Subject: Tethered quadcopter for site observation

Hello,

We run observation posts at events and incident sites. We need a small tethered quadcopter that holds a zoom camera up to 100 m high for a whole shift, in steady rain if need be. We expect to sell 100 a year. It is a professional, middle-priced product: cost counts, but after reliability.

Our ground station sends 400 V DC at up to 8 A, an earth and a stop pair up the tether, which ends in an M16 panel connector. The tether's strength member hooks into an M6 eye. In the air it weighs 1.6 kg. The bus on board must be 48 V, to suit our chargers. Hover with the tether should take 1.4 kW.

If the tether fails, or somebody presses the ground station's stop in flight, the craft must not fall on the crew. It needs 3 minutes of flight in reserve, and will descend at 1 m/s.

The camera is a zoom block, 50 mm wide, 60 mm high and 90 mm long, of 260 g and 5 W. It must pan 120 degrees to each side, look 75 degrees down, and stay level when the craft leans 30 degrees. Keep it 100 mm clear of the ground, for grass.

One person carries the craft, so it may weigh 11 kg at most without the tether. It travels with its legs and propellers on, in a case 750 mm square and 600 mm high inside, and is made ready without tools. It flies from a pad 1.5 m square.

Our workshop is a machine shop with assembly benches. It can't lay up carbon laminate, and 100 craft a year will pay for only a few moulds.

Regards,
Head of field equipment

---

**What the brief asks of the structure**

I budget 8.4 kg without the tether. My estimate for the finished design is 9.6 kg, so I size for that. With 1.6 kg of tether the rotors lift 11.2 × 9.81 = 110 N. For landing I take twice the craft's weight on one skid: 2 × 9.6 × 9.81 = 188 N.

**Design decisions**

1. **Propellers of 570 mm, for the hover power.** Hover at about 3,700 rpm takes 0.77 N m per rotor: 4 × 0.77 × 387 rad/s = 1.19 kW at the shafts, or 1.4 kW at 85% efficiency. With 450 mm propellers the power rises by 570/450, to 1.8 kW. The motors stand on a 1,000 mm diagonal, so the discs clear each other by 137 mm and span 1,277 mm.

2. **Arms that fold sideways, for the case.** On this diagonal rigid arms would measure 787 mm over the motors even with the blades folded, and the case has 750. Each arm therefore turns 120 degrees about a vertical pin, 249 mm from the centre. With the blades folded too, the craft is about 670 mm square.

3. **Camera under the nose, tether under the centre.** A gimbal under the belly tray would hang 143 mm lower. With the same ground clearance the craft would stand 677 mm high, and the tether would hang before the lens. Under the nose the height stays at 534 mm. The battery stands 130 mm behind the centre and takes back more than half of the gimbal's moment.

4. **A closed box as the frame.** Two 7075 plates, 2 mm thick and 42 mm apart, are joined by 1 mm side panels, tabbed and bonded as shear webs. Flat plates suit laser cutting and need no tooling. The price is access: the box stays shut, and the power board lifts out through a 150 × 106 mm hatch.

5. **Carbon tubes for the arms.** They are stock tubes of 30 × 27 mm, bought cut to length. At the root the stress is only 49 N × 307 mm / 912 mm³ = 16 MPa; stiffness decides. I estimate that the arms bend at 76 Hz and seesaw in pairs at 48 Hz, to either side of the rotors' 62 Hz in hover.

6. **A hinge that is stiff when locked and stays put when loose.**
   - Lift gives 49 N × 252 mm = 12.3 N m. The milled 7075 halves meet on pads above and below the cable bore. A captive M6 thumb screw and the pin press them with about 1,500 N, which at 15 mm resists 22 N m before a pad lifts.
   - Disc springs load two bronze bushes for 2.2 N m of friction. With the craft on its side the arm asks 0.7 kg × 9.81 × 0.25 m = 1.7 N m.
   - A spring ball in the knob's dimples keeps the screw from shaking loose.

7. **Direct-drive rotors.** At 5,000 rpm each rotor lifts about 49 N, 1.8 times its share. That takes 0.77 × (5,000/3,700)² = 1.4 N m. The motor gives 1.0 N m continuously and 1.5 at peak, so hover should last a shift. Two 698 bearings, 20 mm apart, sit in one turned base. The controller sits in the pod under the motor.

8. **Folding blades held by sleeves.** Each blade pulls with 720 N. A shouldered steel sleeve takes this in two shear planes: 720 / (2 × 11.4 mm²) = 32 MPa. Its screw only clamps. Hub and clamp plate are reamed together, which keeps the balance. The blades are moulded in PA6-GF30; 400 of each hand a year justify two moulds.

9. **Power, and a stop that doesn't drop the craft.** A 3 kW converter feeds the 48 V bus, and a 12-cell, 3.3 Ah battery shares the peaks. Four fifths of its 147 Wh last 300 s at 1.4 kW. A solid-state main switch watches both stop loops. On the ground they open it at once. In flight the ground station's stop removes the 400 V, and the switch calls for a landing and holds on for up to 300 s, as long as the battery; the descent takes 100 s.

10. **A three-axis gimbal on rubber.** Three hollow-shaft motors give 0.1 N m each. With 1.2 kg balanced to 1.5 mm they need 1.2 × 9.81 × 0.0015 = 0.02 N m to hold. Pins stop the axes 3 degrees beyond 150, 45 and 105. To look 75 degrees down with the nose leaning 30 degrees up takes 75 + 30 = 105 degrees of pitch; a range of 90 would leave only 60 degrees down. Four hollow rubber balls carry the whole; I estimate that it swings at about 8 Hz, bobs at 28 and rocks at up to 39. Rocking still passes on 1 / ((62/39)² − 1) = 0.65 of the rotors' shake, so the picture must be tested at full zoom, and softer balls fitted if it blurs.

11. **Legs.** Struts of 20 × 18 mm carbon tube splay by 12 degrees to a 376 mm track. At the socket's mouth the landing case gives 188 N × 80 mm / 270 mm³ = 56 MPa. Half that force on a skid's end, 186 mm fore or aft of the strut, gives about 70 MPa, and in the 16 × 14 mm skid tube 94 N × 162 mm / 166 mm³ = 92 MPa. Such tubes bear several hundred. Leg blocks between the plates let both share the moment.

12. **Rain.** The canopy is vacuum formed from ASA over one tool, with a 4 degree skirt, on a foam gasket. The pods have O-rings and the cable holes split grommets. Membranes let frame and camera breathe.

**Making**

- Laser-cut: plates, tray, panels, decks, foam gaskets.
- Turned: motor bases, bells, shafts, spacers, bushes, posts, hinge pins (then hardened and ground), pod covers.
- Milled: root blocks, hinges, pods, hubs, gimbal arms, camera front. The camera body starts as an extruded profile.
- Printed in PA12: skid tees, yaw housing, camera side cover. At one or two per craft they don't pay for moulds.
- Moulded: blades and foam skid sleeves.
- Bought: carbon tubes, stators and magnet rings, bearings, controllers, gimbal motors, converter, main switch, battery, radio, connectors, dampers, fasteners.

**Cables**

- Two power leads and a signal lead run inside each arm tube. A coil holds 52 mm of slack; folding takes 41, and a shock cord draws it back.
- Three gimbal leads pass through the hollow shafts and lie in grooves of the arms, under rubber strips.
- The craft's four kinds of small plug differ in section, so that none enters another kind's socket. The flight controller's ten sockets are all of one kind, so their leads must be marked.

**Assembly and service**

1. Build motors, then pods, then whole arms. The tubes are bonded (clamped at the pod), drilled and pinned before the loom goes in.
2. Screw nose ribs, standoffs, power board, arms and tray posts to the bottom plate.
3. Set in the leg blocks, plug in the arms, and add the deck with the flight controller. Then set in the side panels, and close the top plate while the epoxy is wet.
4. Fit the legs, the loaded tray and the gimbal.
5. Connect the leads, strap in the battery, close the canopy, and fit the propellers last.

For service, four screws free a propeller. To draw off a bell, the pod's cover, the controller and the motor must come off first; then one screw under the shaft frees it.

**Check against the brief**

| Target | Verdict |
|---|---|
| 11 kg without tether | Met on estimate: 9.6 kg, though above my 8.4 kg budget; the battery's cover may add 1.4 kg at most |
| Case 750 × 750 × 600 mm | Met: about 670 × 670 × 534 mm |
| Pad 1.5 m | Met: 1,277 mm |
| Made ready without tools | Met: thumb screws, and blades that swing out |
| Hover at 1.4 kW | Narrowly missed on estimate: the rotors alone take 1.4 kW, cameras, radio and flight controller add about 15 W, and the battery's cover adds weight. The craft must get lighter, and its power in hover must then be measured |
| 1.6 kg tether | Met on estimate: below 76 Hz the rotors give up to (76/62)² = 1.5 times the lift that hover needs |
| 400 V supply, 48 V bus | Met in hover: 1,400 W / 400 V = 3.5 A of 8, before losses. Not shown at the converter's full 3,000 W, which leaves 6% of 3,200 W for losses; its input must be limited to 8 A |
| 3 minutes in reserve | Met on estimate: the battery lasts 300 s, and the main switch's timer runs as long. A timer of 180 s would end the flight 120 s before the battery does, even in the air |
| Safe stop in flight | To be tested |
| Pan 120, down 75, lean 30 degrees | Met: 150, 105, 45. Together too: with the nose leaning 30 degrees up, the camera still looks 105 − 30 = 75 degrees down. Beyond about 89 degrees of pan a skid can cross the middle of the picture; at wide zoom it shows sooner. The flight controller must therefore be set to turn the craft with the camera, so that the nose follows the lens; a quick pan can still show a skid until the craft has turned. I have yet to ask you whether that will do |
| Camera 100 mm off the ground | Met: at least 135 mm at any angle |
| Steady rain | Missed: the tray is open, and most of the battery stands behind the frame's edge. Water can short it, so battery and plugs need a cover that leaves the converter's fan its air. Its shape round straps, leads and stop button has to be worked out, and the whole craft then tested in rain |
| A whole shift in the air | To be tested; hover asks 77% of each motor's continuous torque |
| Few moulds | Met: three, for the two blades and the skid sleeve, besides a forming tool for the canopy and a die for the camera's profile |
| Middle price | Not costed; parts and hours must be priced before release |

**Weak spots**

- At 62 Hz under a 76 Hz mode, hover magnifies unbalance 1 / (1 − (62/76)²) = 3 times. Bells are therefore balanced to G2.5, and propellers to 1.5 g mm.
- A climb near full thrust turns the rotors at 83 Hz, and passes through 76 Hz on the way. This stays open, as an arm that shakes loose would drop the craft. The flight controller must be set to hold all climbs, short ones too, below 76 Hz, by a margin that the tap test sets; this makes them slower. If too little lift is left for gusts, the arms need stiffer tubes.
- Both frequencies assume that the hinge pads stay closed; a tap test must confirm them.

**People under a craft that can still fall**

The model that follows doesn't yet have the battery's cover. No craft flies over people until the cover is made and tested in rain, the tap test has set the climb limit, and the safe stop in flight has been tested with nobody below.

design.py (build123d, millimetres) builds the pieces and their assembly, and ends with product, the parts list, where each made piece names the folder of its shop programs. Part 1 of 4:

FILE: design.py
"""Tethered quadcopter with folding arms and a three-axis zoom gimbal. The nose points to -y."""

from functools import cache
from math import atan2, cos, degrees, hypot, radians, sin, sqrt, tan

from build123d import *


# Fasteners
PITCH = {2.5: 0.45, 3: 0.5, 4: 0.7, 5: 0.8, 6: 1.0}
TAP_DRILL = {2.5: 2.05, 3: 2.5, 4: 3.3, 5: 4.2, 6: 5.0}
CLEAR = {2.5: 2.9, 3: 3.4, 4: 4.5, 5: 5.5, 6: 6.6}
SINK_D = 9  # countersink for ISO 10642 M4
LEAD = 0.5  # lead-in chamfer of bores and spigots
BOND = 0.1  # play of a tube in its socket. It is bonded home on the socket's floor, in a jig; the pin's hole is drilled through both after the cure
PIN_D, SLIP, PILOT_PLAY = 3, 0.05, 0.02  # ISO 8752 spring pins; play of a slip fit, and of a pilot that keeps a rotor's balance

# Centre frame
ARM_ANGLES = (45, 135, 225, 315)
ARM_Z, MOTOR_R = 460, 500
FRAME_HALF, FRAME_CORNER, FRAME_GAP, PLATE_T = 117, 28, 42, 2
CORNER_R = (2 * FRAME_HALF - FRAME_CORNER) / sqrt(2)
FLOOR_Z, CEILING_Z = ARM_Z - FRAME_GAP / 2, ARM_Z + FRAME_GAP / 2
BELLY_Z, ROOF_Z = FLOOR_Z - PLATE_T, CEILING_Z + PLATE_T
NOSE_HALF, NOSE_Y, NOSE_R = 58, -243, 18
HATCH_L, HATCH_W = 150, 106  # the power board lifts out through it
HATCH_NOTCH = (44, 84)  # fingers reach the supply plug through it
VENTS, VENT_PITCH, VENT_SIZE, MEMBRANE = 9, 14, (64, 7), (130, 74, 0.3)  # under the power board; a membrane passes air and no water
STANDOFF_D, STANDOFF_OUT, STANDOFF_ALONG, THREAD_DEPTH = 6, 106, 40, 8
PANEL_L, PANEL_OUT = 168, 114
PANEL_T, PANEL_SLOT, TABS, TAB_L, TAB_PITCH, TAB_PLAY = 1, 1.5, 4, 16, 44, 0.25
GROMMET_HOLE, GROMMET_Y = 25, 92  # passes an XT90 plug; a split seal then closes it round the leads

# Canopy
CANOPY_Z, CANOPY_H, CANOPY_WALL = ROOF_Z + 2.8, 36.2, 1.65  # a 2 mm sheet thins to this
SKIRT_H, SKIRT_DRAFT, FACET_ANGLE, CANOPY_EDGE = 3.2, 4, 41, 4
FLUTE_W, FLUTE_ANGLE, FLUTE_FLANK, FLUTE_START = 42, 35, 40, 3
CANOPY_SCREW_UP = 18  # along the corner facet from the skirt
GASKET_W, GASKET_T = 5.5, 4  # the rim squeezes it by 30%
BRACKET_T, BRACKET_BEND, BRACKET_FOOT, TONGUE_W, TONGUE_L, CLINCH_HOLE = 1.5, 4, 12, 14, 19, 5.4

# Arm: distances from the craft's centre
TUBE_D, SLEEVE_D = 30, 35
TUBE_WALL = 1.5  # carbon; the arms bend at 76 Hz and seesaw at 48, a fifth to either side of the rotors' 58 to 62 in hover
TUBE_BORE = TUBE_D + BOND
ROOT_IN, FLARE_IN, ROOT_OUT, ROOT_W, ROOT_EDGE = 118, 146, 193, 40, 3
ROOT_SCREWS = [(x, y) for x in (123, 137) for y in (-16, 16)]
ROOT_POCKETS, ROOT_POCKET_R, ROOT_POCKET_END, ROOT_BORE, ROOT_THREAD = ((24, 37), (35, 16)), 5.5, 157, 23, 7.5
HINGE_R, HINGE_IN, HINGE_OUT = 248, 193.5, 308
INNER_TUBE, OUTER_TUBE = (160, 243), (253, 457)  # the floors of their seats
INNER_PINS, OUTER_PIN = (180, 216), 284  # they go in before the loom
POD_PIN, POD_PIN_L, POD_PIN_HEAD = 444, 4, (5.2, 1.8)  # ISO 8746; it clocks the pod from below, and ends within the tube's wall

# Hinge, about the middle of its closing face
FLANGE_T, FORK_FLANGE_T, FLANGE_D, FLANGE_FILLET = 10, 11, 38, 7.5
WIRE_BORE, WIRE_EDGE = 25, 3  # its mouths are rounded for the loom
FACE_PAD_W, FACE_RELIEF = 24, 0.3  # the faces meet above and below the bore only, where lock screw and pin press them with about 1500 N
PIVOT_Y, KNUCKLE_R, KNUCKLE_H, FORK_END, FORK_R = -26, 6, 36, -17.5, 3.5
FOLD, STOP_DEPTH = 120, 6.5
PIVOT_D, PIVOT_HEAD_D, PIVOT_PROUD = 5, 8, 1.5
PIVOT_PLAY, PIVOT_RELIEF, PIVOT_THREAD = 0.04, (3.8, 1.3), 7.5
KEY_D, KEY_L, KEY_Z, PIVOT_SLOT = 2, 16, 15.5, (2.1, 5.5)  # a spring pin in the fork lies in the head's slot: the pin can't turn, and follows its springs
BUSH_D, BUSH_L, BUSH_FLANGE_D, BUSH_FLANGE_T, BUSH_PRESS, EAR_H, FORK_PLAY = 7, 8, 10, 1, 0.04, 18, 0.3
EAR_TOP = EAR_H / 2 + BUSH_FLANGE_T
FORK_GAP = 2 * EAR_TOP + FORK_PLAY
DISC_STACK = (12, 5.2, 1.9)  # disc springs press both bushes' flanges with 1500 N: 2.2 N m of friction hold the arm, whose weight asks 1.7
LOCK_Y, LUG_R, LOCK_BOSS_D, LOCK_BOSS_L = 35, 10, 11, 9
LOCK_M, LOCK_THREAD, LOCK_NECK, LOCK_TRAVEL, LOCK_POCKET, LOCK_BUSH_D, LOCK_BUSH_SINK = 6, 7, 4.7, 8, 7.7, 9, 0.3
KNOB_D, KNOB_T, KNOB_DISH, KNOB_HUB_D, KNOB_HUB_L, WAVE_GAP = 29, 5, (24, 2.5), 12, 1, 0.6
DIMPLES, DIMPLE_R, DIMPLE = 12, 11, (3.5, 0.9)  # a ball clicks into the back of the knob, and holds it with 0.3 N m against shaking loose
PLUNGER_D, PLUNGER_L, PLUNGER_COLLAR, PLUNGER_BALL, PLUNGER_TRAVEL = 6, 6, (6.5, 1), 5, (-1.3, 0.3)

# Motor pod, about the point where the arm's axis meets the motor's
POD_D, POD_TOP, POD_BOTTOM, POD_BORE, POD_CEILING = 78, 8, -14, 73, 4
POD_NECK, POD_END, NECK_R, RAIL_R = -39.5, -94, 6, 7.5
EAR_X, EAR_Y, EAR_W, EAR_OUT, EAR_T, EAR_R = (-89, -71), 21, 10, 25.5, 15, 3.5
SLIT_W, SLIT_END = 1.5, -61
LEAD_HOLE_D, LEAD_HOLE_AT, PHASE_HOLE_D, PHASE_HOLE_X = 12, (-5.6, -2.8), 8, 27
CORD_D, CORD_TIE, CORD_HOLE, CORD_SEAL, CORD_AT, CORD_STOP = 1.5, 275, 6, 6.4, (6.5, -2), 8  # the shock cord is tied to the loom where the folded hinge bares it, and knotted behind a bead in the pod
ESC_L, ESC_W, ESC_H, ESC_EAR_Y, ESC_EAR_T, ESC_POST_L = 40, 42, 10, 28, 2, 18
PAD_T, PAD_GAP, SEAL_OVERSIZE = 1, 0.8, 1.08
POWER_LEAD, SIGNAL_LEAD, PHASE_LEAD, SUPPLY_LEAD, LEAD_SPREAD, PHASE_SPREAD = 3.5, 2.5, 2.2, 5, 2.9, 1.7
LOOM_D, LOOM_Y, LOOM_SPAN, LOOM_SQUEEZE, ROOT_SEAL_Y = 8.5, -6.5, (175, 326), 0.7, -4  # a braided sleeve holds the leads together past the pins and through the hinge
COIL_START, COIL_R, COIL_PITCH, COIL_QUARTERS = 336, 9, 48, 8  # 52 of slack in the outer tube; the fold takes 41, and a shock cord draws it back
COVER_T, COVER_FLOOR, COVER_SPIGOT, COVER_BORE, COVER_GAP = 3.5, 2, 6, 65, 0.5
COVER_D, COVER_EDGE, SEAL_LEAD = POD_D - 2, 1, 0.8
PRY_Y, PRY_DEPTH = POD_BORE / 2 + 0.1, 1  # two notches for a screwdriver
SEAL_CORD, SEAL_ROOT, SEAL_GROOVE, SEAL_WASHER_T = 2, 69.8, 2.65, 1

# Motor, heights above the pod's top
BASE_D, BASE_DISH, BASE_HUB_D, BASE_HUB_H, BASE_PCD = 66, 1.5, 44, 6, 35
COLUMN_D, COLUMN_H, SHOULDER_D, LIP_BORE = 25, 38.5, 29, 16
BEARING_D, BEARING_BORE, BEARING_W, BEARING_RINGS = 19, 8, 6, (11.5, 12)  # 698
BEARING_Z = (5, 31)
BEARING_SEAT, JOURNAL_D = BEARING_D + 0.02, BEARING_BORE - 0.02  # the outer rings are bonded under a wave washer's preload
SHAFT_SPACER, SHAFT_DRAW = (10.5, 8.1), 0.3  # the shaft's screw clamps both inner rings and a spacer; with it out, the bell draws off
SPIGOT_D, PILOT_H, PILOT_BORE, PILOT_SINK = BEARING_D - 0.1, 4.8, 14, 1
STATOR_D, STATOR_H, STATOR_Z, TEETH = 70, 10, 18, 24
RING_D, RING_BORE, RING_H, RING_Z, MAGNETS = 77, 71, 12, 17, 28
MAGNET_T, MAGNET_GAP = 1.3, 1.4  # the rest of the ring's wall is the iron behind them
BELL_D, BELL_Z, BELL_H, BELL_TOP_T, BELL_STEP = 80, 11, 31, 1.5, 76
SEAT_D, SEAT_H, PROP_PCD = 30, 9, 22
SEAT_Z = BELL_Z + BELL_H + SEAT_H
SHAFT_SEAT_D, SHAFT_HEAD_D, SHAFT_HEAD_H, SHAFT_THREAD, PRESS = 11, 14, 2.5, 10.5, 0.03

# Propeller, heights above its seat
PROP_R, BLADE_PIVOT, HUB_W, HUB_ARM_T = 285, 30, 22, 4
BLADE_ROOT_T, EYE_R, SHOULDER_X, ROOT_END = 4.4, 9, 8, 12
ROOT_CHORD, TIP_CHORD, TIP_T, BLADE_LAND = 38, 11, 1.6, 0.8
PROP_PITCH, ROOT_ANGLE, TWIST_END = 290, 15, 52  # 49 N at 5000 rpm
BLADE_BORE, BLADE_SLEEVE, THRUST_T = 6.1, (5.9, 3.2), 1.6
SLEEVE_SEAT, SLEEVE_END, SLEEVE_EDGE = 5, 1.8, 0.2  # the sleeve's ends stand in reamed holes of hub and clamp plate, and take the blade's 720 N in shear
SPRING_WELL, BLADE_SPRING = (10, 1.3), (9.6, 8)  # a wave spring with 2 of preload and 1 to spare takes up the scatter of root and washer
BLADE_Z = HUB_ARM_T + WAVE_GAP + BLADE_ROOT_T / 2
HUB_H = HUB_ARM_T + WAVE_GAP + BLADE_ROOT_T + THRUST_T

# Landing gear
SKID_X, SKID_D, SKID_WALL, SKID_L = 188, 16, 1, 368
FOAM_D, FOAM_L, FOAM_START, RIBS, RIB_GROOVE, RIB_DEPTH = 30, 150, 36, 8, 5, 1.8
SKID_Z, FOAM_BORE = FOAM_D / 2, SKID_D - 1
SPLAY, LEG_D, LEG_WALL = 12, 20, 1
LEG_TOP_X = SKID_X - (BELLY_Z - SKID_Z) * tan(radians(SPLAY))
LEG_SPAN = (BELLY_Z - SKID_Z) / cos(radians(SPLAY))
SOCKET_D, SOCKET_L, SOCKET_FLOOR, SOCKET_PIN = 26, 48, 6, 32
SOCKET_FLANGE, SOCKET_FLANGE_T = (28, 52, 5), 11
LEG_BLOCK, LEG_BLOCK_Y, LEG_SCREW_X = (25, 8), 21, 8
BLOCK_HOLE, BLOCK_HOLE_Z = 9, (9, 21, 33)  # lightening
SOCKET_SCREWS = [(x, y) for x in (-LEG_SCREW_X, LEG_SCREW_X) for y in (-LEG_BLOCK_Y, LEG_BLOCK_Y)]
TEE_D, TEE_L, TEE_H, TEE_FLOOR, TEE_BOLT, TEE_FLAT, TEE_PLAY, TEE_HOLE = 23, 48, 44, 11, 30, 12.5, 0.2, 3.1
STRUT_L = LEG_SPAN - TEE_FLOOR - SOCKET_FLOOR

# Belly tray
TRAY_Z, TRAY_HALF, TONGUE_HALF, TRAY_END = 293, 67, 75, 163
TRAY_TOP = TRAY_Z + PLATE_T
TRAY_POST_D = 10
TRAY_POSTS = [(x, y) for x in (-108, 108) for y in (-57, 57)]
WINDOW_AT, WINDOW_SIZE = (90, -31), (40, 27)
LIGHTENING_X, LIGHTENING_SIZE = 40, (40, 76)  # under the converter
BATTERY_WINDOW = (44, 28)  # between the straps
CONVERTER, CONVERTER_Y, CONVERTER_FOOT = (120, 128, 50), 6, 14
CONVERTER_FEET = [(x, y) for x in (-50, 50) for y in (-54, 54)]
CONVERTER_TOP = CONVERTER_FOOT + CONVERTER[2]
OUTLET_AT, INLET_AT, SWITCH_AT, BOND_AT = (75, -4, 27), (-42, 50, CONVERTER_TOP), (22, 50, CONVERTER_TOP), (48, CONVERTER[1] / 2, 40)
FEED_AT, FEED_BOSS = (-48, 74, 31), (12, 18)  # the converter's 400 V inlet
FEED_M, FEED_THREAD, FEED_PLUG = 12, 8, (14.5, 31)  # M12 x 1, S-coded to IEC 61076-2-111; the plug passes the tether socket's hole and nut
SWITCH, SWITCH_EARS, SWITCH_EAR_T = (52, 24, 16), [(-31, 0), (31, 0)], 2
BUTTON_Y, BUTTON_EAR, BUTTON_THREAD, BUTTON_BLOCK = 181, 30, 12, 10  # the stop button stands behind the battery, 200 below the rotors and between their discs
BUTTON_LEAD_AT, BUTTON_LEAD_HOLE = (21, 98), 12
RUN_DOWN = 300  # seconds for which the main switch stays on after it has called for a landing
BATTERY, BATTERY_Y, STRAP_X, STRAP_W, STRAP_T = (138, 46, 78), 130, 40, 20, 1.2
TETHER_Y, TETHER_D, EARTH_X, LUG_T, LUG_BARREL, LUG_L, EYE_SHANK = 89, 16, 50, 0.8, 3.6, 13, 13
ANTENNAS, ANTENNA_D, ANTENNA_L = [(-66, 97), (66, 97)], 10, 100  # they hang under the tray, in sight of the ground station
SMA_D, SMA_PITCH, SMA_L = 6.35, 0.706, 8  # 1/4-36 UNS

# Avionics
BOARD_HALF, BOARD_CORNER, BOARD_T, BOARD_LIFT, DECK_LIFT = 52, 16, 1.6, 10, 16
BOARD_HOLES = [(x, y) for x in (-19, 19) for y in (-43, 43)]
BOARD_Z = FLOOR_Z + BOARD_LIFT
BOARD_TOP = BOARD_Z + BOARD_T
DECK_Z = BOARD_TOP + DECK_LIFT
OUTLET_R = (2 * BOARD_HALF - BOARD_CORNER) / sqrt(2)
XT30, XT60, XT90 = (9, 10.2, 5.2, 5, 0.8), (16, 15.5, 8.2, 7, 1), (22, 21, 10.5, 7, 1)  # a plug's length, width, height and nose, and its socket's wall
# Among the craft's four kinds of small plug, and between the gimbal's two, each is too wide or too high for the others' sockets
SIGNAL, ETHERNET, TWIN, SQUARE = (3, 9, 4.5, 3, 0.7), (3, 12, 3.8, 3, 0.7), (3, 7.8, 5.6, 3, 0.7), (4, 7, 7, 3, 0.7)  # commands; video; 12 V or a sensor's pair; 48 V
MICRO, VIDEO = (1, 6, 3, 3, 0.5), (1, 4.6, 4, 3, 0.5)  # a gimbal motor; a camera
BULLET = (9, 4.2, 3.5, 6)  # its length and diameter, and its pin's diameter and length
INLET_PINS, INLET_DRILL = [(x, BOARD_HALF - 24.6) for x in (-5.45, 5.45)], 3.8  # XT90PW
OUTLET_PINS, OUTLET_DRILL = [(OUTLET_R - 15.4, y) for y in (-3.6, 3.6)], 2.7  # XT60PW
CONTROLLER_PORT, RADIO_PORT, GIMBAL_PORT = (36, 10), (-44, -10), (-44, -20)
CONTROLLER, FOAM_T = (46, 62, 17), 3
RADIO_Y, RADIO = -71, (64, 32, 13)
RECEIVER_Y, RECEIVER_D, MAST_LIFT = -58, 40, 30  # the compass stands high in the canopy, at the far end from the 48 V feed
MAST_Z = DECK_Z + PLATE_T + MAST_LIFT

# Gimbal, about the point where the roll and pitch axes cross; it lies ahead of the yaw axis, so that all that yaws is in balance
GIMBAL_Y, GIMBAL_Z, OVERHANG = -183, 220, 21
POST_X, FRONT_POST_Y = 52, -35
REAR_POST_Y = 58  # as far back as a driver reaches their screws
GIMBAL_POSTS = [(x, y) for x in (-POST_X, POST_X) for y in (FRONT_POST_Y, REAR_POST_Y)]
RIB, RIB_WALL, RIB_X, RIB_END, RIB_TAIL = 15, 1, 43, 6, (-98, -48)  # two angles carry the nose back to the frame
SPIDER_Z, SPIDER_HUB_R, SPIDER_EYE_R, SPIDER_ARM_W, SPIDER_BORE = 174, 28, 10, 11, 20
SPIDER_T = 4
DAMPER_D, DAMPER_DROP = 20, 18
DAMPER_WALL, DAMPER_BORE, DAMPER_NECK, DAMPER_LIP, DAMPER_FLOOR = 2, 9.6, 13, (16, 2), 3  # 10 N/mm along: with its centre 145 below them the gimbal swings at 7.5 and 8 Hz, bobs at 28 and rocks at 37 and 39
POST_D, POST_WAIST, POST_LIFT, FOOT_THREAD = 10, 5, 4, 6  # the waist stands free in the ball's neck as a safety pin
POST_COLLAR, POST_SPIGOT = 3.5, (6, 2.5)  # a washer clamps the ball's floor under the collar, so that it holds in pull as in push
BALL_Z, BALL_D, BALL_WALL, NECK_D, NECK_BORE, NECK_PCD = 116, 80, 2, 42, 24, 33
GIMBAL_UNIT = (40, 40, 8)
PILOT_D, PILOT_L, PILOT_BEZEL, PILOT_SEAT = 20, 16, 28, 37
SERVO_D, SERVO_L, SERVO_PCD, SERVO_BORE = 38, 18, 18, 7
SERVO_PORT_X, PORT_HOLE, GIMBAL_LEAD = 14, 8, 2.2  # a motor's socket lies in its mounting face
BAND_W, BAND_T, BAND_R, GROOVE_W, GROOVE_DEPTH = 24, 8, 6, 8, 4.5
STRIP_T, STRIP_END = 1, 10  # a rubber strip closes each groove, and ends under a cap or a motor
LEAD_BUSH = (PORT_HOLE + PRESS, SERVO_BORE, BAND_T - GROOVE_DEPTH)  # it lines the hole where the leads twist
YAW_ARM_Z, YAW_ARM_CORNER = 84, 30
YOKE_X, YOKE_Y, YOKE_CORNER = 69, 76, 19
YAW_SWING, ROLL_SWING, PITCH_SWING, OVERRUN = 150, 45, 105, 3  # dowels stop each axis just beyond its range
STOP_PIN, ROLL_PIN, STOP_SIDE, DOWEL_PRESS = (3, 12), (4, 30), 8, 0.02
YAW_STOP, PITCH_STOP = 20, 12  # along the band from the axis
ROLL_STOP = (BAND_W / 2 + ROLL_PIN[0] / 2 + STOP_SIDE * sin(radians(ROLL_SWING + OVERRUN))) / cos(radians(ROLL_SWING + OVERRUN))
YAW_ARM_Y = YOKE_Y + BAND_T + SERVO_L
CAP_T, CAP_WALL, CAP_RIM, CAP_EDGE, CAP_NOTCH = 2, 1.5, 0.5, 1, BAND_W + 0.6
IDLER_D, IDLER_BORE, IDLER_W, IDLER_RINGS = 11, 5, 5, (6.9, 7.3)  # 685
IDLER_FIT, IDLER_SEAT, IDLER_LIP, IDLER_PIN_DEPTH = IDLER_D - 0.015, 7, 9, 13  # an N7 seat; the pin is h8 and slides in the bearing
CAMERA_W, CAMERA_H, CAMERA_R, CAMERA_FRONT, CAMERA_BACK = 102, 96, 22, -50, 48
CAMERA_L = CAMERA_BACK - CAMERA_FRONT
PITCH_Y = -6  # the pitch axis passes through the camera's centre of mass
ROOF_RIBS, ROOF_RIB = (-25, -3, 19), (54, 3, 1)  # their places along y; length, width and height
CAMERA_WALL, SHELL_EDGE, SCREW_PORT, SCREW_PORT_GAP, SHELL_THREAD = 1.5, 0.4, 5.2, 60, 7
SHELF_W, SHELF_T, SHELF_R = 46, 2, 2  # the shell's floor rises to the zoom block, which lies on it in thermal paste: its 5 W warm it by 9 K
MOTOR_PAD, SIDE_PAD, SIDE_PORT = (26, 2.5), (5, 3), 28  # width and thickness of the wall under the pitch motor and the side cover's screws
SEAM_W, SEAM_T, SEAM_GAP, SEAM_PLAY = 3, 2, 1.4, 0.1  # foam gaskets; the covers seat hard and squeeze them by 30%
BONDED_WASHER = (6, 2.7, 1)  # one seals each screw that passes the camera's wall
BACK_T, BACK_VENT_Z, BACK_VENT, DRIER_Z, DRIER = 1.2, -15, (5, 12, 0.3), 12, (30, 20, 3)  # a membrane lets the shell breathe, and silica gel keeps the window clear
FRONT_T, HOOD_D, HOOD_BORE, HOOD_L, APERTURE, GLASS_D, GLASS_T = 3, 97, 93, 14, 74, 80, 2
APERTURE_FLAT, APERTURE_CORNER = 27, 7.5  # behind the window it stops short of the shelf
FRONT_SIZE, GLASS_SEAT, GLASS_SINK = (CAMERA_W, CAMERA_H + 2, CAMERA_R), GLASS_D + 2, 1
FRONT_SCREWS = [(x, z) for x in (-40.5, 40.5) for z in (-37.5, 37.5)]
SIDE_SIZE, SIDE_R, SIDE_T, SIDE_BOSS_D, SIDE_SEAT = (92, 52), 10, 9, 38, 4
SIDE_SCREWS = [(y, z) for y in (-36, 36) for z in (-17, 17)]
ZOOM, ZOOM_FEET = (50, 76, 60), [(x, y) for x in (-18, 18) for y in (-22, 28)]

UP = (Align.CENTER, Align.CENTER, Align.MIN)
DOWN = (Align.CENTER, Align.CENTER, Align.MAX)
CUT = Mode.SUBTRACT
FLIP, TO_X, TO_Y = Rot(180, 0, 0), Rot(0, 90, 0), Rot(-90, 0, 0)


def square_pattern(pcd):
    """Four holes on a circle, at 45 degrees to the axes."""
    a = pcd / 2 / sqrt(2)
    return [(a, a), (-a, a), (-a, -a), (a, -a)]


def turned(points, angle):
    c, s = cos(radians(angle)), sin(radians(angle))
    return [(x * c - y * s, x * s + y * c) for x, y in points]


def all_round(points, start=0):
    return [p for k in range(4) for p in turned(points, start + 90 * k)]


def octagon(half, corner):
    return all_round([(half, corner - half), (half, half - corner)])


def at_height(points, z):
    return [(x, y, z) for x, y in points]


def drill(d, depth):
    """A hole from each current location downward."""
    Cylinder(d / 2, depth, align=DOWN, mode=CUT)


def tap(m, depth):
    """A blind thread, and its core hole three pitches deeper."""
    drill(m, depth)
    drill(TAP_DRILL[m], depth + 3 * PITCH[m])


def lead_in(d, size=LEAD):
    Cone(d / 2, d / 2 + size, size, align=DOWN, mode=CUT)


def half_section(points):
    """The (radius, z) outline of a round piece, ready to revolve."""
    with BuildSketch(Plane.XZ) as section:
        with BuildLine():
            Polyline(*points, close=True)
        make_face()
    return section.sketch


def make_ring(outside, bore, height):
    with BuildPart() as ring:
        Cylinder(outside / 2, height, align=UP)
        Hole(bore / 2)
    return ring.part


def plug_section(size, inset=0):
    """A connector across x; the bevelled side is its key."""
    with BuildSketch(Plane.YZ) as section:
        Rectangle(size[1] - 2 * inset, size[2] - 2 * inset)
        chamfer(section.vertices().group_by(Axis.X)[-1], size[2] / 4)
    return section.sketch


def port(x, y, z, facing):
    """The mouth of a socket, whose x points out of it; facing is an angle from +x."""
    return Pos(x, y, z) * Rot(0, 0, facing)


def cut_sockets(size, *ports):
    *_, nose, wall = size
    for mouth in ports:
        extrude(mouth * plug_section(size, wall), -nose - 0.5, mode=CUT)


STANDOFFS = all_round([(STANDOFF_OUT, -STANDOFF_ALONG), (STANDOFF_OUT, STANDOFF_ALONG)])
ROOT_HOLES = all_round(ROOT_SCREWS, ARM_ANGLES[0])
LEG_HOLES = [(side * (LEG_TOP_X + x), side * y) for side in (1, -1) for x, y in SOCKET_SCREWS]
NOSE_HOLES = [(x, GIMBAL_Y + y) for x, y in GIMBAL_POSTS]
RIB_HOLES = [(x, y) for x in (-POST_X, POST_X) for y in RIB_TAIL]
TRAY_HOLES = [(x, CONVERTER_Y + y) for x, y in CONVERTER_FEET]


# ---------------------------------------------------------------- centre frame


def cut_panel_slots():
    with PolarLocations(PANEL_OUT, 4), GridLocations(0, TAB_PITCH, 1, TABS):
        Rectangle(PANEL_SLOT, TAB_L + 2 * TAB_PLAY, mode=CUT)


def make_bottom_plate():
    """Carries the arms, legs and tray; its nose carries the gimbal."""
    waist = -(2 * FRAME_HALF - FRAME_CORNER - NOSE_HALF)
    corners = octagon(FRAME_HALF, FRAME_CORNER)[:6]
    with BuildPart() as plate:
        with BuildSketch() as outline:
            Polygon(*corners, (-NOSE_HALF, waist), (-NOSE_HALF, NOSE_Y), (NOSE_HALF, NOSE_Y), (NOSE_HALF, waist), align=None)
            fillet(outline.vertices().filter_by_position(Axis.Y, NOSE_Y, waist), NOSE_R)
            cut_panel_slots()
            with Locations(*ROOT_HOLES, *STANDOFFS, *BOARD_HOLES, *NOSE_HOLES, *RIB_HOLES):
                Circle(CLEAR[3] / 2, mode=CUT)
            with Locations(*LEG_HOLES, *TRAY_POSTS):
                Circle(CLEAR[4] / 2, mode=CUT)
            with Locations((0, GROMMET_Y), (0, -GROMMET_Y)):
                Circle(GROMMET_HOLE / 2, mode=CUT)
            with GridLocations(VENT_PITCH, 0, VENTS, 1):
                SlotOverall(*VENT_SIZE, rotation=90, mode=CUT)
        extrude(amount=PLATE_T)
    return plate.part


def make_top_plate():
    with BuildPart() as plate:
        with BuildSketch() as outline:
            Polygon(*octagon(FRAME_HALF, FRAME_CORNER), align=None)
            RectangleRounded(HATCH_L, HATCH_W, 12, mode=CUT)
            RectangleRounded(*HATCH_NOTCH, 8, align=(Align.CENTER, Align.MIN), mode=CUT)
            fillet([v for v in outline.vertices() if abs(v.Y - HATCH_W / 2) < 0.01 and abs(v.X) < HATCH_NOTCH[0]], 8)
            cut_panel_slots()
            with Locations(*ROOT_HOLES, *STANDOFFS):
                Circle(CLEAR[3] / 2, mode=CUT)
            with Locations(*LEG_HOLES):
                Circle(CLEAR[4] / 2, mode=CUT)
        extrude(amount=PLATE_T)
    return plate.part


def make_side_panel():
    """A shear web, tabbed into both plates and bonded to them with epoxy, so that the frame is a closed box. Its ends are bedded in silicone."""
    with BuildPart() as panel:
        with BuildSketch():
            Rectangle(PANEL_L, FRAME_GAP - 2 * BOND)
            with GridLocations(TAB_PITCH, 0, TABS, 1):
                Rectangle(TAB_L, FRAME_GAP + 2 * PLATE_T - 2 * TAB_PLAY)
        extrude(amount=PANEL_T)
    return panel.part


RIB_Y = (GIMBAL_Y + FRONT_POST_Y + RIB_TAIL[1]) / 2
RIB_L = 2 * (RIB_TAIL[1] - RIB_Y + RIB_END)
RIB_DRILLED = [side * (y - RIB_Y) for y in (GIMBAL_Y + REAR_POST_Y, *RIB_TAIL) for side in (-1, 1)]


def make_nose_rib():
    """A stock angle along z, its corner on the axis. The holes are mirrored, so that it serves on either side."""
    with BuildPart() as rib:
        with BuildSketch():
            Rectangle(RIB, RIB_WALL, align=Align.MIN)
            Rectangle(RIB_WALL, RIB, align=Align.MIN)
        extrude(amount=RIB_L / 2, both=True)
        with Locations(*[Pos(POST_X - RIB_X, 0, z) * TO_Y for z in RIB_DRILLED]):
            Hole(CLEAR[3] / 2)
    return rib.part


def make_post(d, length, m):
    with BuildPart() as post:
        Cylinder(d / 2, length, align=UP)
        chamfer(post.edges().filter_by(GeomType.CIRCLE), 0.3)
        with Locations(Pos(0, 0, length), Rot(180, 0, 0)):
            tap(m, THREAD_DEPTH + m - 3)
    return post.part


def make_frame_standoff():
    return make_post(STANDOFF_D, FRAME_GAP, 3)


def make_leg_block():
    """Stands between the plates over a leg's socket, so that both plates take the leg's moment."""
    with BuildPart() as block:
        Box(*LEG_BLOCK, FRAME_GAP, align=UP)
        with GridLocations(2 * LEG_SCREW_X, 0, 2, 1):
            Hole(CLEAR[4] / 2)
        with Locations(*[Pos(0, 0, z) * TO_Y for z in BLOCK_HOLE_Z]):
            Hole(BLOCK_HOLE / 2)
    return block.part


SKIRT_IN = SKIRT_H * tan(radians(SKIRT_DRAFT))


def facet(out):
    """The plane of a canopy facet whose rim lies so far out along x; its x runs down the slope."""
    a = radians(FACET_ANGLE)
    return Plane((out - SKIRT_IN, 0, SKIRT_H), x_dir=(cos(a), 0, -sin(a)), z_dir=(sin(a), 0, cos(a)))


def canopy_body(wall=0, below=0):
    """The canopy as a solid: its outside, or the room that lies one wall within it."""
    slope, draft = radians(FACET_ANGLE), radians(SKIRT_DRAFT)
    knee = SKIRT_H - wall * tan((radians(90) - draft - slope) / 2) * cos(draft) - wall * sin(draft)
    top = CANOPY_H - wall
    levels = [(z, z * tan(draft) + wall / cos(draft)) for z in (-below, knee)]
    levels.append((top, levels[1][1] + (top - knee) / tan(slope)))
    start = facet(FRAME_HALF).from_local_coords((-FLUTE_START, 0, 0))
    floor = radians(FLUTE_ANGLE)
    across = Plane(start, x_dir=(0, -1, 0), z_dir=(-cos(floor), 0, sin(floor)))
    with BuildPart() as body:
        for z, inset in levels:
            with BuildSketch(Plane.XY.offset(z)):
                Polygon(*octagon(FRAME_HALF - inset, FRAME_CORNER - inset * (2 - sqrt(2))), align=None)
        loft(ruled=True)
        fillet([e for e in body.edges() if e.center().Z > 0.1 - below], CANOPY_EDGE - wall)
        with BuildSketch(across, mode=Mode.PRIVATE) as flute:
            half = FLUTE_W / 2 + wall * tan(radians(FLUTE_FLANK / 2))
            flare = 14 / tan(radians(FLUTE_FLANK))
            Polygon((-half, -wall), (half, -wall), (half + flare, 14 - wall), (-half - flare, 14 - wall), align=None)
            fillet(flute.vertices().group_by(Axis.Y)[0], 2 + wall)
        scoop = extrude(flute.sketch, 70, both=True, mode=Mode.PRIVATE)
        with PolarLocations(0, 4):
            add(scoop, mode=CUT)
    return body.part


CANOPY_SCREW = facet(CORNER_R).location * Pos(-CANOPY_SCREW_UP, 0, 0)


def make_canopy():
    with BuildPart() as canopy:
        add(canopy_body())
        add(canopy_body(CANOPY_WALL, below=1), mode=CUT)
        with Locations(*[Rot(0, 0, a) * CANOPY_SCREW for a in ARM_ANGLES]):
            Hole(CLEAR[5] / 2, 2 * CANOPY_WALL)  # wide, so that the plastic can grow
    return canopy.part


def make_canopy_gasket():
    with BuildPart() as gasket:
        with BuildSketch():
            Polygon(*octagon(FRAME_HALF, FRAME_CORNER), align=None)
            offset(amount=-GASKET_W, mode=CUT)
        extrude(amount=GASKET_T)
    return gasket.part


BRACKET_OUT = BRACKET_BEND + BRACKET_T
BRACKET_X = CORNER_R - SKIRT_IN + ((CANOPY_Z - ROOF_Z + SKIRT_H - BRACKET_OUT) * cos(radians(FACET_ANGLE)) - CANOPY_WALL - BRACKET_OUT) / sin(radians(FACET_ANGLE))
BRACKET_NUT = Pos(-BRACKET_X, 0, CANOPY_Z - ROOF_Z) * CANOPY_SCREW * Pos(0, 0, -CANOPY_WALL - BRACKET_T)


def make_canopy_bracket():
    """A foot under two root screws, and a tongue bent back to lie under the corner facet. The origin is where the bend begins."""
    screw_x, screw_y = ROOT_SCREWS[1][0] - BRACKET_X, ROOT_SCREWS[1][1]
    with BuildPart() as bracket:
        with BuildSketch(Plane.XZ):
            with BuildLine():
                foot = Line((screw_x, BRACKET_T / 2), (0, BRACKET_T / 2))
                bend = JernArc(foot @ 1, (1, 0), BRACKET_BEND + BRACKET_T / 2, 180 - FACET_ANGLE)
                PolarLine(bend @ 1, TONGUE_L, 180 - FACET_ANGLE)
            trace(line_width=BRACKET_T)
        extrude(amount=TONGUE_W / 2, both=True)
        with BuildSketch(), Locations((screw_x, 0)):
            RectangleRounded(BRACKET_FOOT, 2 * screw_y + BRACKET_FOOT, 4)
            with GridLocations(0, 2 * screw_y, 1, 2):
                Circle(CLEAR[3] / 2, mode=CUT)
        extrude(amount=BRACKET_T)
        with Locations(BRACKET_NUT):
            Hole(CLINCH_HOLE / 2, 2 * BRACKET_T)
    return bracket.part


# ---------------------------------------------------------------- arms


def root_section(share):
    """Width, height and corner radius of the root block's flare, from the block (0) to the sleeve (1)."""
    return [a + (b - a) * share for a, b in zip((ROOT_W, FRAME_GAP, ROOT_EDGE), (SLEEVE_D + 0.4, SLEEVE_D + 0.4, SLEEVE_D / 2))]


def make_root_block():
    """Square between the plates, flaring to the round tube. The origin is in its inner end, x along the arm."""
    with BuildPart() as root:
        for x, share in ((ROOT_IN, 0), (FLARE_IN, 0), (ROOT_OUT, 1)):
            with BuildSketch(Plane.YZ.offset(x - ROOT_IN)):
                RectangleRounded(*root_section(share))
        loft(ruled=True)
        with Locations(Plane.YZ.offset(ROOT_OUT - ROOT_IN)):
            drill(TUBE_BORE, ROOT_OUT - INNER_TUBE[0])
            lead_in(TUBE_BORE)
            Hole(ROOT_BORE / 2)
        with BuildSketch(Plane.YZ):
            for size in ROOT_POCKETS:
                RectangleRounded(*size, ROOT_POCKET_R)
        extrude(amount=ROOT_POCKET_END - ROOT_IN, mode=CUT)
        with Locations(Rot(0, 0, 0), Rot(180, 0, 0)), Locations(*[(x - ROOT_IN, y, FRAME_GAP / 2) for x, y in ROOT_SCREWS]):
            tap(3, ROOT_THREAD)
        with Locations((INNER_PINS[0] - ROOT_IN, 0, 0)):
            Hole(PIN_D / 2)
    return root.part


def make_tube(d, wall, length, holes):
    """Along x from 0, with (x, diameter) cross holes along z."""
    with BuildPart() as tube:
        with BuildSketch(Plane.YZ):
            Circle(d / 2)
            Circle(d / 2 - wall, mode=CUT)
        extrude(amount=length)
        for x, hole_d in holes:
            with Locations((x, 0, 0)):
                Hole(hole_d / 2)
    return tube.part


def make_arm_tube(floors, pins):
    """From the floor of one seat to the floor of the other."""
    return make_tube(TUBE_D, TUBE_WALL, floors[1] - floors[0], [(x - floors[0], PIN_D) for x in pins])


def make_inner_tube():
    return make_arm_tube(INNER_TUBE, INNER_PINS)


def make_outer_tube():
    """The pod's pin hole pierces the lower wall only. It is drilled in the bonding jig, before the loom goes in."""
    with BuildPart() as tube:
        add(make_arm_tube(OUTER_TUBE, [OUTER_PIN]))
        with Locations((POD_PIN - OUTER_TUBE[0], 0, 0)):
            drill(PIN_D, TUBE_D)
    return tube.part


def hinge_flange(knuckle_h):
    """The closing face of a hinge half, across the arm: knuckle on one side, lock lug on the other."""
    with BuildSketch() as face:
        with BuildLine():
            CenterArc((0, 0), FLANGE_D / 2, 0, 360)
        make_face()
        lean = (FLANGE_D / 2 - LUG_R) / LOCK_Y
        rise = sqrt(1 - lean**2)
        Polygon((FLANGE_D / 2 * lean, -FLANGE_D / 2 * rise), (LOCK_Y + LUG_R * lean, -LUG_R * rise),
                (LOCK_Y + LUG_R * lean, LUG_R * rise), (FLANGE_D / 2 * lean, FLANGE_D / 2 * rise), align=None)
        with Locations((LOCK_Y, 0)):
            Circle(LUG_R)
        Rectangle(KNUCKLE_R - PIVOT_Y, knuckle_h, align=(Align.MAX, Align.CENTER))
        fillet([v for v in face.vertices() if abs(abs(v.Y) - knuckle_h / 2) < 0.01 and v.X > PIVOT_Y], FLANGE_FILLET)
    return face.sketch


def make_inner_hinge():
    """The fork half, on the inner tube. The floor of its fork is the folded stop."""
    length = HINGE_R - HINGE_IN
    with BuildPart() as half:
        extrude(Plane.YZ * hinge_flange(KNUCKLE_H), -FORK_FLANGE_T)
        with Locations(Plane.YZ):
            Cylinder(SLEEVE_D / 2, length, align=DOWN)
            with Locations((LOCK_Y, 0)):
                Hole(LOCK_BUSH_D / 2)
            Hole(WIRE_BORE / 2)
        fillet(half.edges(Select.LAST).filter_by(GeomType.CIRCLE).sort_by(Axis.X)[-1], WIRE_EDGE)
        with Locations((0, PIVOT_Y, 0)):
            Cylinder(KNUCKLE_R, KNUCKLE_H)
            Hole(PIVOT_D / 2)
        with Locations((0, PIVOT_Y, KNUCKLE_H / 2)):
            drill(PIVOT_HEAD_D, KNUCKLE_H / 2)
            lead_in(PIVOT_HEAD_D)
        with BuildSketch(Plane.YZ.offset(-STOP_DEPTH)), Locations((FORK_END, FORK_PLAY / 2)):
            RectangleRounded(30, FORK_GAP, FORK_R, align=(Align.MAX, Align.CENTER))
        extrude(amount=2 * STOP_DEPTH, mode=CUT)
        with Locations(Pos(-length, 0, 0) * Rot(0, -90, 0)):
            drill(TUBE_BORE, INNER_TUBE[1] - HINGE_IN)
            lead_in(TUBE_BORE)
        with Locations((INNER_PINS[1] - HINGE_R, 0, 0)):
            Hole(PIN_D / 2)
        with Locations(Pos(0, PIVOT_Y, KEY_Z) * TO_X):
            Hole(KEY_D / 2)
    return half.part


FACE_RELIEFS = [(PIVOT_Y + KNUCKLE_R, -FACE_PAD_W / 2), (FACE_PAD_W / 2, LOCK_Y + LUG_R)]


def make_outer_hinge():
    """The ear half, on the outer tube. A flat on the ear meets the fork's floor when the arm is folded."""
    length = HINGE_OUT - HINGE_R
    with BuildPart() as half:
        extrude(Plane.YZ * hinge_flange(EAR_H), FLANGE_T)
        with Locations(Plane.YZ):
            Cylinder(SLEEVE_D / 2, length, align=UP)
            with Locations((LOCK_Y - DIMPLE_R, 0)):
                Hole(PLUNGER_D / 2)
            Hole(WIRE_BORE / 2)
        fillet(half.edges(Select.LAST).filter_by(GeomType.CIRCLE).sort_by(Axis.X)[0], WIRE_EDGE)
        for start, end in FACE_RELIEFS:
            with Locations((0, start, 0)):
                Box(FACE_RELIEF, end - start, FLANGE_D, align=(Align.MIN, Align.MIN, Align.CENTER), mode=CUT)
        with Locations((0, PIVOT_Y, 0)):
            Cylinder(KNUCKLE_R, EAR_H)
            Hole(BUSH_D / 2)
        with Locations(Pos(0, PIVOT_Y, 0) * Rot(0, 0, FOLD - 180) * Pos(STOP_DEPTH, 0, 0)):
            Box(10, 24, KNUCKLE_H, align=(Align.MIN, Align.CENTER, Align.CENTER), mode=CUT)
        with Locations(Pos(length, 0, 0) * Rot(0, 90, 0)):
            drill(TUBE_BORE, HINGE_OUT - OUTER_TUBE[0])
            lead_in(TUBE_BORE)
        with Locations(Pos(0, LOCK_Y, 0) * Rot(0, -90, 0)):
            drill(CLEAR[LOCK_M], LOCK_POCKET)  # takes the screw's thread when it is undone
            Hole(LOCK_M / 2)  # the last turns are tapped, and keep it captive
        with Locations((OUTER_PIN - HINGE_R, 0, 0)):
            Hole(PIN_D / 2)
    return half.part


def make_hinge_bush():
    """Its flange is a friction face. The reamer is run through the pair again once they are pressed in."""
    with BuildPart() as bush:
        r, bore = (BUSH_D + BUSH_PRESS) / 2, PIVOT_D / 2
        revolve(half_section([(bore, BUSH_FLANGE_T), (BUSH_FLANGE_D / 2, BUSH_FLANGE_T), (BUSH_FLANGE_D / 2, 0), (r, 0),
                              (r, 0.3 - BUSH_L), (r - 0.3, -BUSH_L), (bore, -BUSH_L)]))
    return bush.part


PIVOT_HEAD_H, PIVOT_SHANK = KNUCKLE_H / 2 - EAR_TOP + PIVOT_PROUD, KNUCKLE_H / 2 + EAR_TOP + 1.2
PIVOT_L = PIVOT_SHANK + PIVOT_RELIEF[1] + PIVOT_THREAD


def make_hinge_pin():
    """Its head runs in the fork's upper ear and bears on the upper bush at z = 0; springs and a nut under the lower ear draw it down."""
    head, r, relief, end = (PIVOT_HEAD_D - PIVOT_PLAY) / 2, (PIVOT_D - PIVOT_PLAY) / 2, PIVOT_RELIEF[0] / 2, PIVOT_THREAD - PIVOT_L
    with BuildPart() as pin:
        revolve(half_section([(0, PIVOT_HEAD_H), (head - LEAD, PIVOT_HEAD_H), (head, PIVOT_HEAD_H - LEAD), (head, 0), (r, 0), (r, -PIVOT_SHANK),
                              (relief, -PIVOT_SHANK), (relief, end), (PIVOT_D / 2, end), (PIVOT_D / 2, LEAD - PIVOT_L), (PIVOT_D / 2 - LEAD, -PIVOT_L), (0, -PIVOT_L)]))
        with Locations((0, 0, PIVOT_HEAD_H)):
            Box(PIVOT_HEAD_D, *PIVOT_SLOT, align=DOWN, mode=CUT)  # for the key
    return pin.part


LOCK_BUSH_L = FORK_FLANGE_T - LOCK_BUSH_SINK


def make_lock_bush():
    """The lock screw's nut. The screw draws its head, below z = 0, against the back of the flange."""
    r, head = (LOCK_BUSH_D + BUSH_PRESS) / 2, LOCK_BOSS_D / 2
    with BuildPart() as bush:
        revolve(half_section([(0, -LOCK_BOSS_L), (head, -LOCK_BOSS_L), (head, 0), (r, 0), (r, LOCK_BUSH_L - 0.3), (r - 0.3, LOCK_BUSH_L), (0, LOCK_BUSH_L)]))
        Hole(LOCK_M / 2)
    return bush.part


LOCK_NECK_L = WAVE_GAP + FLANGE_T + 0.5
LOCK_L = LOCK_NECK_L + LOCK_THREAD
DIMPLE_SPOTS = [turned([(DIMPLE_R, 0)], 360 * k / DIMPLES)[0] for k in range(DIMPLES)]


def make_lock_screw():
    """A captive thumb screw: knurled knob above z = 0, a neck, and the thread at its tip."""
    top, r = KNOB_HUB_L + KNOB_T, KNOB_D / 2
    with BuildPart() as screw:
        revolve(half_section([(0, top), (r - LEAD, top), (r, top - LEAD), (r, KNOB_HUB_L), (KNOB_HUB_D / 2, KNOB_HUB_L), (KNOB_HUB_D / 2, 0),
                              (LOCK_NECK / 2, 0), (LOCK_NECK / 2, -LOCK_NECK_L), (LOCK_M / 2, -LOCK_NECK_L), (LOCK_M / 2, LEAD - LOCK_L),
                              (LOCK_M / 2 - LEAD, -LOCK_L), (0, -LOCK_L)]))
        with Locations((0, 0, top)):
            drill(*KNOB_DISH)
        with Locations(*at_height(DIMPLE_SPOTS, KNOB_HUB_L)), Locations(FLIP):
            drill(*DIMPLE)
    return screw.part


PLUNGER_BALL_Z = WAVE_GAP + KNOB_HUB_L - sqrt(PLUNGER_BALL**2 - DIMPLE[0] ** 2) / 2  # seated on a dimple's rim


def make_plunger_case():
    low, high = (PLUNGER_BALL_Z + end for end in PLUNGER_TRAVEL)
    with BuildPart() as case:
        Cylinder(PLUNGER_COLLAR[0] / 2, PLUNGER_COLLAR[1], align=UP)
        Cylinder((PLUNGER_D + PRESS) / 2, PLUNGER_L, align=DOWN)
        with Locations((0, 0, high)):
            drill(PLUNGER_BALL + SLIP, high - low + PLUNGER_BALL / 2)
            Cone((PLUNGER_BALL + SLIP) / 2, PLUNGER_BALL / 2 - 0.15, PLUNGER_COLLAR[1] - high, align=UP, mode=CUT)
    return case.part


def make_plunger_ball():
    with BuildPart() as ball:
        Sphere(PLUNGER_BALL / 2)
    return ball.part


# ---------------------------------------------------------------- pods and motors


def pod_plan():
    """The pod from above: cup, neck, sleeve and the four clamp ears."""
    with BuildSketch() as plan:
        Circle(POD_D / 2)
        Rectangle(-POD_END, SLEEVE_D, align=(Align.MAX, Align.CENTER))
        fillet([v for v in plan.vertices() if POD_NECK < v.X < 0 and abs(v.Y) > 1], NECK_R)
        with Locations(*[(x, 0) for x in EAR_X]):
            Rectangle(EAR_W, 2 * EAR_OUT)
        fillet([v for v in plan.vertices() if v.X < SLIT_END and (v.X > POD_END + 1 or abs(v.Y) > EAR_Y)], EAR_R)
    return plan.sketch


def clamp_section():
    """The pod's sleeve from its end, with the rails that the ears are cut from."""
    with BuildSketch() as section:
        Circle(SLEEVE_D / 2)
        Rectangle(2 * EAR_OUT + 2, EAR_T)
        fillet([v for v in section.vertices() if abs(v.X) < SLEEVE_D / 2 and abs(v.Y) > 1], RAIL_R)
        with GridLocations(SLEEVE_D + 20, EAR_T + 20, 2, 2):
            Rectangle(20, 20, mode=CUT)  # flat seats for the screws and nuts
    return section.sketch

def make_motor_pod():
    """A cup for the speed controller, with the motor on top and a slit clamp for the tube."""
    with BuildPart() as pod:
        extrude(pod_plan(), SLEEVE_D / 2 + 1, both=True)
        with BuildPart(mode=Mode.INTERSECT):
            extrude(Plane.YZ.offset(POD_NECK) * clamp_section(), POD_END - POD_NECK)
            with Locations((POD_NECK, 0, POD_BOTTOM)):
                Box(2 * POD_D, 2 * POD_D, POD_TOP - POD_BOTTOM, align=(Align.MIN, Align.CENTER, Align.MIN))
        with Locations((0, 0, POD_TOP)):
            Cylinder(SPIGOT_D / 2, PILOT_H, align=UP)  # centres the motor and backs its lower bearing
        with Locations((0, 0, POD_TOP + PILOT_H)):
            drill(PILOT_BORE, PILOT_H + PILOT_SINK)
        with Locations((0, 0, POD_CEILING)):
            drill(POD_BORE, POD_CEILING - POD_BOTTOM)
        with Locations(Pos(0, 0, POD_BOTTOM) * Rot(180, 0, 0)):
            lead_in(POD_BORE, SEAL_LEAD)
        with Locations(Pos(0, 0, POD_CEILING) * Rot(180, 0, 0)):
            with Locations(*square_pattern(BASE_PCD)):
                drill(CLEAR[4], POD_TOP)
                lead_in(CLEAR[4], (SINK_D - CLEAR[4]) / 2)
            with Locations((0, ESC_EAR_Y), (0, -ESC_EAR_Y)):
                drill(3, POD_TOP)
            with Locations((PHASE_HOLE_X, 0)):
                drill(PHASE_HOLE_D, POD_TOP)
        with Locations(Pos(POD_END, 0, 0) * Rot(0, -90, 0)):
            drill(TUBE_BORE, OUTER_TUBE[1] - MOTOR_R - POD_END)
            lead_in(TUBE_BORE)
            Box(SLIT_W, POD_D, SLIT_END - POD_END, align=DOWN, mode=CUT)
            with Locations(LEAD_HOLE_AT[::-1]):
                drill(LEAD_HOLE_D, -POD_END - 25)
            with Locations(CORD_AT[::-1]):
                drill(CORD_HOLE, -POD_END - 25)
        with Locations(*[(x, y, 0) for x in EAR_X for y in (-EAR_Y, EAR_Y)]):
            Hole(CLEAR[3] / 2)
        with Locations((POD_PIN - MOTOR_R, 0, 0)):
            drill(PIN_D, SLEEVE_D)
    return pod.part


CORD_STOP_X = (sqrt(CORD_STOP**2 - CORD_HOLE**2) - sqrt(POD_BORE**2 - (2 * CORD_AT[0] + CORD_HOLE) ** 2)) / 2  # seated on the hole's rim


def make_cord_stop():
    with BuildPart() as bead:
        Sphere(CORD_STOP / 2)
        Hole(CORD_D / 2 + 0.1)
    return bead.part


COVER_OUT, SEAL_Z = (POD_BORE - 0.2) / 2, 3


def make_pod_cover():
    """The lamp's lens. Its spigot stands on z = 0 and carries a radial O-ring."""
    r = COVER_D / 2
    with BuildPart() as cover:
        revolve(half_section([(0, -COVER_T), (r - COVER_EDGE, -COVER_T), (r, COVER_EDGE - COVER_T), (r, 0), (COVER_OUT, 0), (COVER_OUT, COVER_SPIGOT - LEAD),
                              (COVER_OUT - LEAD, COVER_SPIGOT), (COVER_BORE / 2, COVER_SPIGOT), (COVER_BORE / 2, COVER_FLOOR - COVER_T), (0, COVER_FLOOR - COVER_T)]))
        with BuildSketch(Plane.XY.offset(SEAL_Z)):
            Circle(r)
            Circle(SEAL_ROOT / 2, mode=CUT)
        extrude(amount=SEAL_GROOVE / 2, both=True, mode=CUT)
        with PolarLocations(PRY_Y, 2, 90):
            Box(r, COVER_D, PRY_DEPTH, align=(Align.MIN, Align.CENTER, Align.MAX), mode=CUT)
        with Locations((0, ESC_EAR_Y), (0, -ESC_EAR_Y)):
            Hole(CLEAR[3] / 2)
    return cover.part


def make_motor_base():
    """Foot, stator column and bearing tube in one; both bearings go in from below, up to a lip."""
    column, seat, lip = (COLUMN_D - SLIP) / 2, BEARING_SEAT / 2, BEARING_Z[1] + BEARING_W
    with BuildPart() as base:
        revolve(half_section([(seat + LEAD, 0), (BASE_D / 2, 0), (BASE_D / 2, BASE_DISH), (BASE_HUB_D / 2, BASE_DISH), (BASE_HUB_D / 2, BASE_HUB_H),
                              (SHOULDER_D / 2, BASE_HUB_H), (SHOULDER_D / 2, STATOR_Z), (column, STATOR_Z), (column, COLUMN_H - LEAD), (column - LEAD, COLUMN_H),
                              (LIP_BORE / 2, COLUMN_H), (LIP_BORE / 2, lip), (seat, lip), (seat, LEAD)]))
        with Locations(*square_pattern(BASE_PCD)):
            Hole(4 / 2)
        with Locations((PHASE_HOLE_X, 0)):
            Hole(PHASE_HOLE_D / 2)
    return base.part


BEARING_GAP = BEARING_Z[1] - BEARING_Z[0] - BEARING_W
SPACER_L = BEARING_GAP - WAVE_GAP


def make_bearing_spacer():
    return make_ring(SPIGOT_D, LIP_BORE, SPACER_L)


def make_shaft_spacer():
    return make_ring(*SHAFT_SPACER, BEARING_GAP)


def make_motor_bell():
    """Open below; the magnet ring stops on a step, and the propeller sits on the boss. Heights are from its rim.
    With ring and shaft in, it is balanced to ISO 21940 G2.5 by epoxy putty in the corner under its roof."""
    r, ring, step = BELL_D / 2, (RING_D + SLIP) / 2, RING_Z + RING_H - BELL_Z
    top, roof = BELL_H + SEAT_H, BELL_H - BELL_TOP_T
    with BuildPart() as bell:
        revolve(half_section([(ring + 0.3, 0), (r, 0), (r, BELL_H - LEAD), (r - LEAD, BELL_H), (SEAT_D / 2, BELL_H), (SEAT_D / 2, top),
                              (SHAFT_SEAT_D / 2 + 0.3, top), (SHAFT_SEAT_D / 2, top - 0.3), (SHAFT_SEAT_D / 2, roof), (BELL_STEP / 2, roof),
                              (BELL_STEP / 2, step), (ring, step), (ring, 0.3)]))
        with Locations(*square_pattern(PROP_PCD)):
            Hole(3 / 2)
    return bell.part


SHAFT_SHOULDER, SHAFT_L = SEAT_Z - BEARING_Z[1] - BEARING_W, SEAT_Z - BEARING_Z[0] - SHAFT_DRAW


def make_motor_shaft():
    """Hangs from its head at z = 0. The head centres the propeller; a screw in the far end takes the thrust."""
    head, seat, r = (SHAFT_HEAD_D - PILOT_PLAY) / 2, (SHAFT_SEAT_D + PRESS) / 2, JOURNAL_D / 2
    with BuildPart() as shaft:
        revolve(half_section([(0, SHAFT_HEAD_H), (head - LEAD, SHAFT_HEAD_H), (head, SHAFT_HEAD_H - LEAD), (head, 0), (seat, 0), (seat, 0.3 - SHAFT_SHOULDER),
                              (seat - 0.3, -SHAFT_SHOULDER), (r, -SHAFT_SHOULDER), (r, 0.3 - SHAFT_L), (r - 0.3, -SHAFT_L), (0, -SHAFT_L)]))
        with Locations(Pos(0, 0, -SHAFT_L) * Rot(180, 0, 0)):
            tap(5, SHAFT_THREAD)
    return shaft.part


def make_stator():
    """Laminated core with wound teeth."""
    with BuildPart() as stator:
        with BuildSketch():
            Circle(STATOR_D / 2)
            with PolarLocations(31, TEETH, 180 / TEETH):
                Rectangle(14, 1.6, mode=CUT)
            with PolarLocations(17.5, 6, 30):
                Circle(3.2, mode=CUT)
            Circle(COLUMN_D / 2, mode=CUT)
        extrude(amount=STATOR_H)
        with PolarLocations(28.5, TEETH), Locations((0, 0, STATOR_H / 2)):
            Box(9, 4.4, STATOR_H + 7)
    return stator.part


def make_magnet_ring():
    with BuildPart() as ring:
        with BuildSketch():
            Circle(RING_D / 2)
            Circle(RING_BORE / 2, mode=CUT)
            with PolarLocations(RING_BORE / 2, MAGNETS):
                Rectangle(2 * MAGNET_T, MAGNET_GAP, mode=CUT)
        extrude(amount=RING_H)
    return ring.part


ESC_UNDER = -PAD_GAP - ESC_H
ESC_POWER, ESC_SIGNAL = port(6, -15, ESC_UNDER - XT30[2] / 2 - 0.1, 180), port(-14, 0, ESC_UNDER - SIGNAL[2] / 2 - 0.1, 180)
ESC_PHASES = [port(4, 15 + 4.5 * k, ESC_UNDER - BULLET[1] / 2 - 0.5, 0) for k in (-1, 0, 1)]


def make_speed_controller():
    """Potted, with its lamp and its sockets beneath, where the cover opens; the ears' upper faces are at z = 0."""
    with BuildPart() as esc:
        with BuildSketch(Plane.XY.offset(-PAD_GAP)):
            RectangleRounded(ESC_L, ESC_W, 4)
        extrude(amount=-ESC_H)
        with BuildSketch(), PolarLocations(ESC_EAR_Y, 2, 90):
            with Locations((-2, 0)):
                Rectangle(12, 9)
            Circle(CLEAR[3] / 2, mode=CUT)
        extrude(amount=-ESC_EAR_T)
        with Locations((0, 0, ESC_UNDER)):
            Cone(6, 9, 3, align=DOWN)
        for mouth, *size in ((ESC_POWER, 10, XT30[1], XT30[2] + 0.4), (ESC_SIGNAL, 6, SIGNAL[1], SIGNAL[2] + 0.4), (ESC_PHASES[1], 8, 14, BULLET[1] + 1.2)):
            with Locations(mouth):
                Box(*size, align=(Align.MAX, Align.CENTER, Align.CENTER))
        cut_sockets(XT30, ESC_POWER)
        cut_sockets(SIGNAL, ESC_SIGNAL)
        with Locations(*ESC_PHASES), Locations(TO_X):
            drill(BULLET[2], BULLET[3] + 0.5)
    return esc.part


def make_pad(length, width, thickness):
    with BuildPart() as pad:
        with BuildSketch():
            RectangleRounded(length, width, 3)
        extrude(amount=thickness)
    return pad.part


# ---------------------------------------------------------------- propellers


def hub_outline():
    with BuildSketch() as outline:
        SlotCenterToCenter(2 * BLADE_PIVOT, HUB_W)
        with GridLocations(2 * BLADE_PIVOT, 0, 2, 1):
            Circle(SLEEVE_SEAT / 2, mode=CUT)
        with Locations(*square_pattern(PROP_PCD)):
            Circle(CLEAR[3] / 2, mode=CUT)
    return outline.sketch


def make_propeller_hub():
    """A bar with a block in its middle, whose flanks stop the folded blades."""
    with BuildPart() as hub:
        extrude(hub_outline(), HUB_H)
        with PolarLocations(HUB_W / 2, 2), Locations((0, 0, HUB_ARM_T)):
            Box(2 * BLADE_PIVOT, 2 * HUB_W, HUB_H, align=(Align.MIN, Align.CENTER, Align.MIN), mode=CUT)
        with PolarLocations(BLADE_PIVOT, 2), Locations((0, 0, HUB_ARM_T)):
            drill(*SPRING_WELL)
        with Locations(Rot(180, 0, 0)):
            drill(SHAFT_HEAD_D, SHAFT_HEAD_H + 1)
    return hub.part


def make_clamp_plate():
    with BuildPart() as plate:
        extrude(hub_outline(), PLATE_T)
    return plate.part


WELL_Z = HUB_ARM_T - SPRING_WELL[1]
SLEEVE_L = HUB_H - WELL_Z


def make_pivot_sleeve():
    """A hollow shouldered pin. Its screw clamps hub and plate onto the shoulders, and places nothing."""
    r, bore, end = BLADE_SLEEVE[0] / 2, BLADE_SLEEVE[1] / 2, (SLEEVE_SEAT - PILOT_PLAY) / 2
    lower = [(bore, -SLEEVE_END), (end - SLEEVE_EDGE, -SLEEVE_END), (end, SLEEVE_EDGE - SLEEVE_END), (end, 0), (r, 0)]
    with BuildPart() as sleeve:
        revolve(half_section(lower + [(x, SLEEVE_L - z) for x, z in reversed(lower)]))
    return sleeve.part
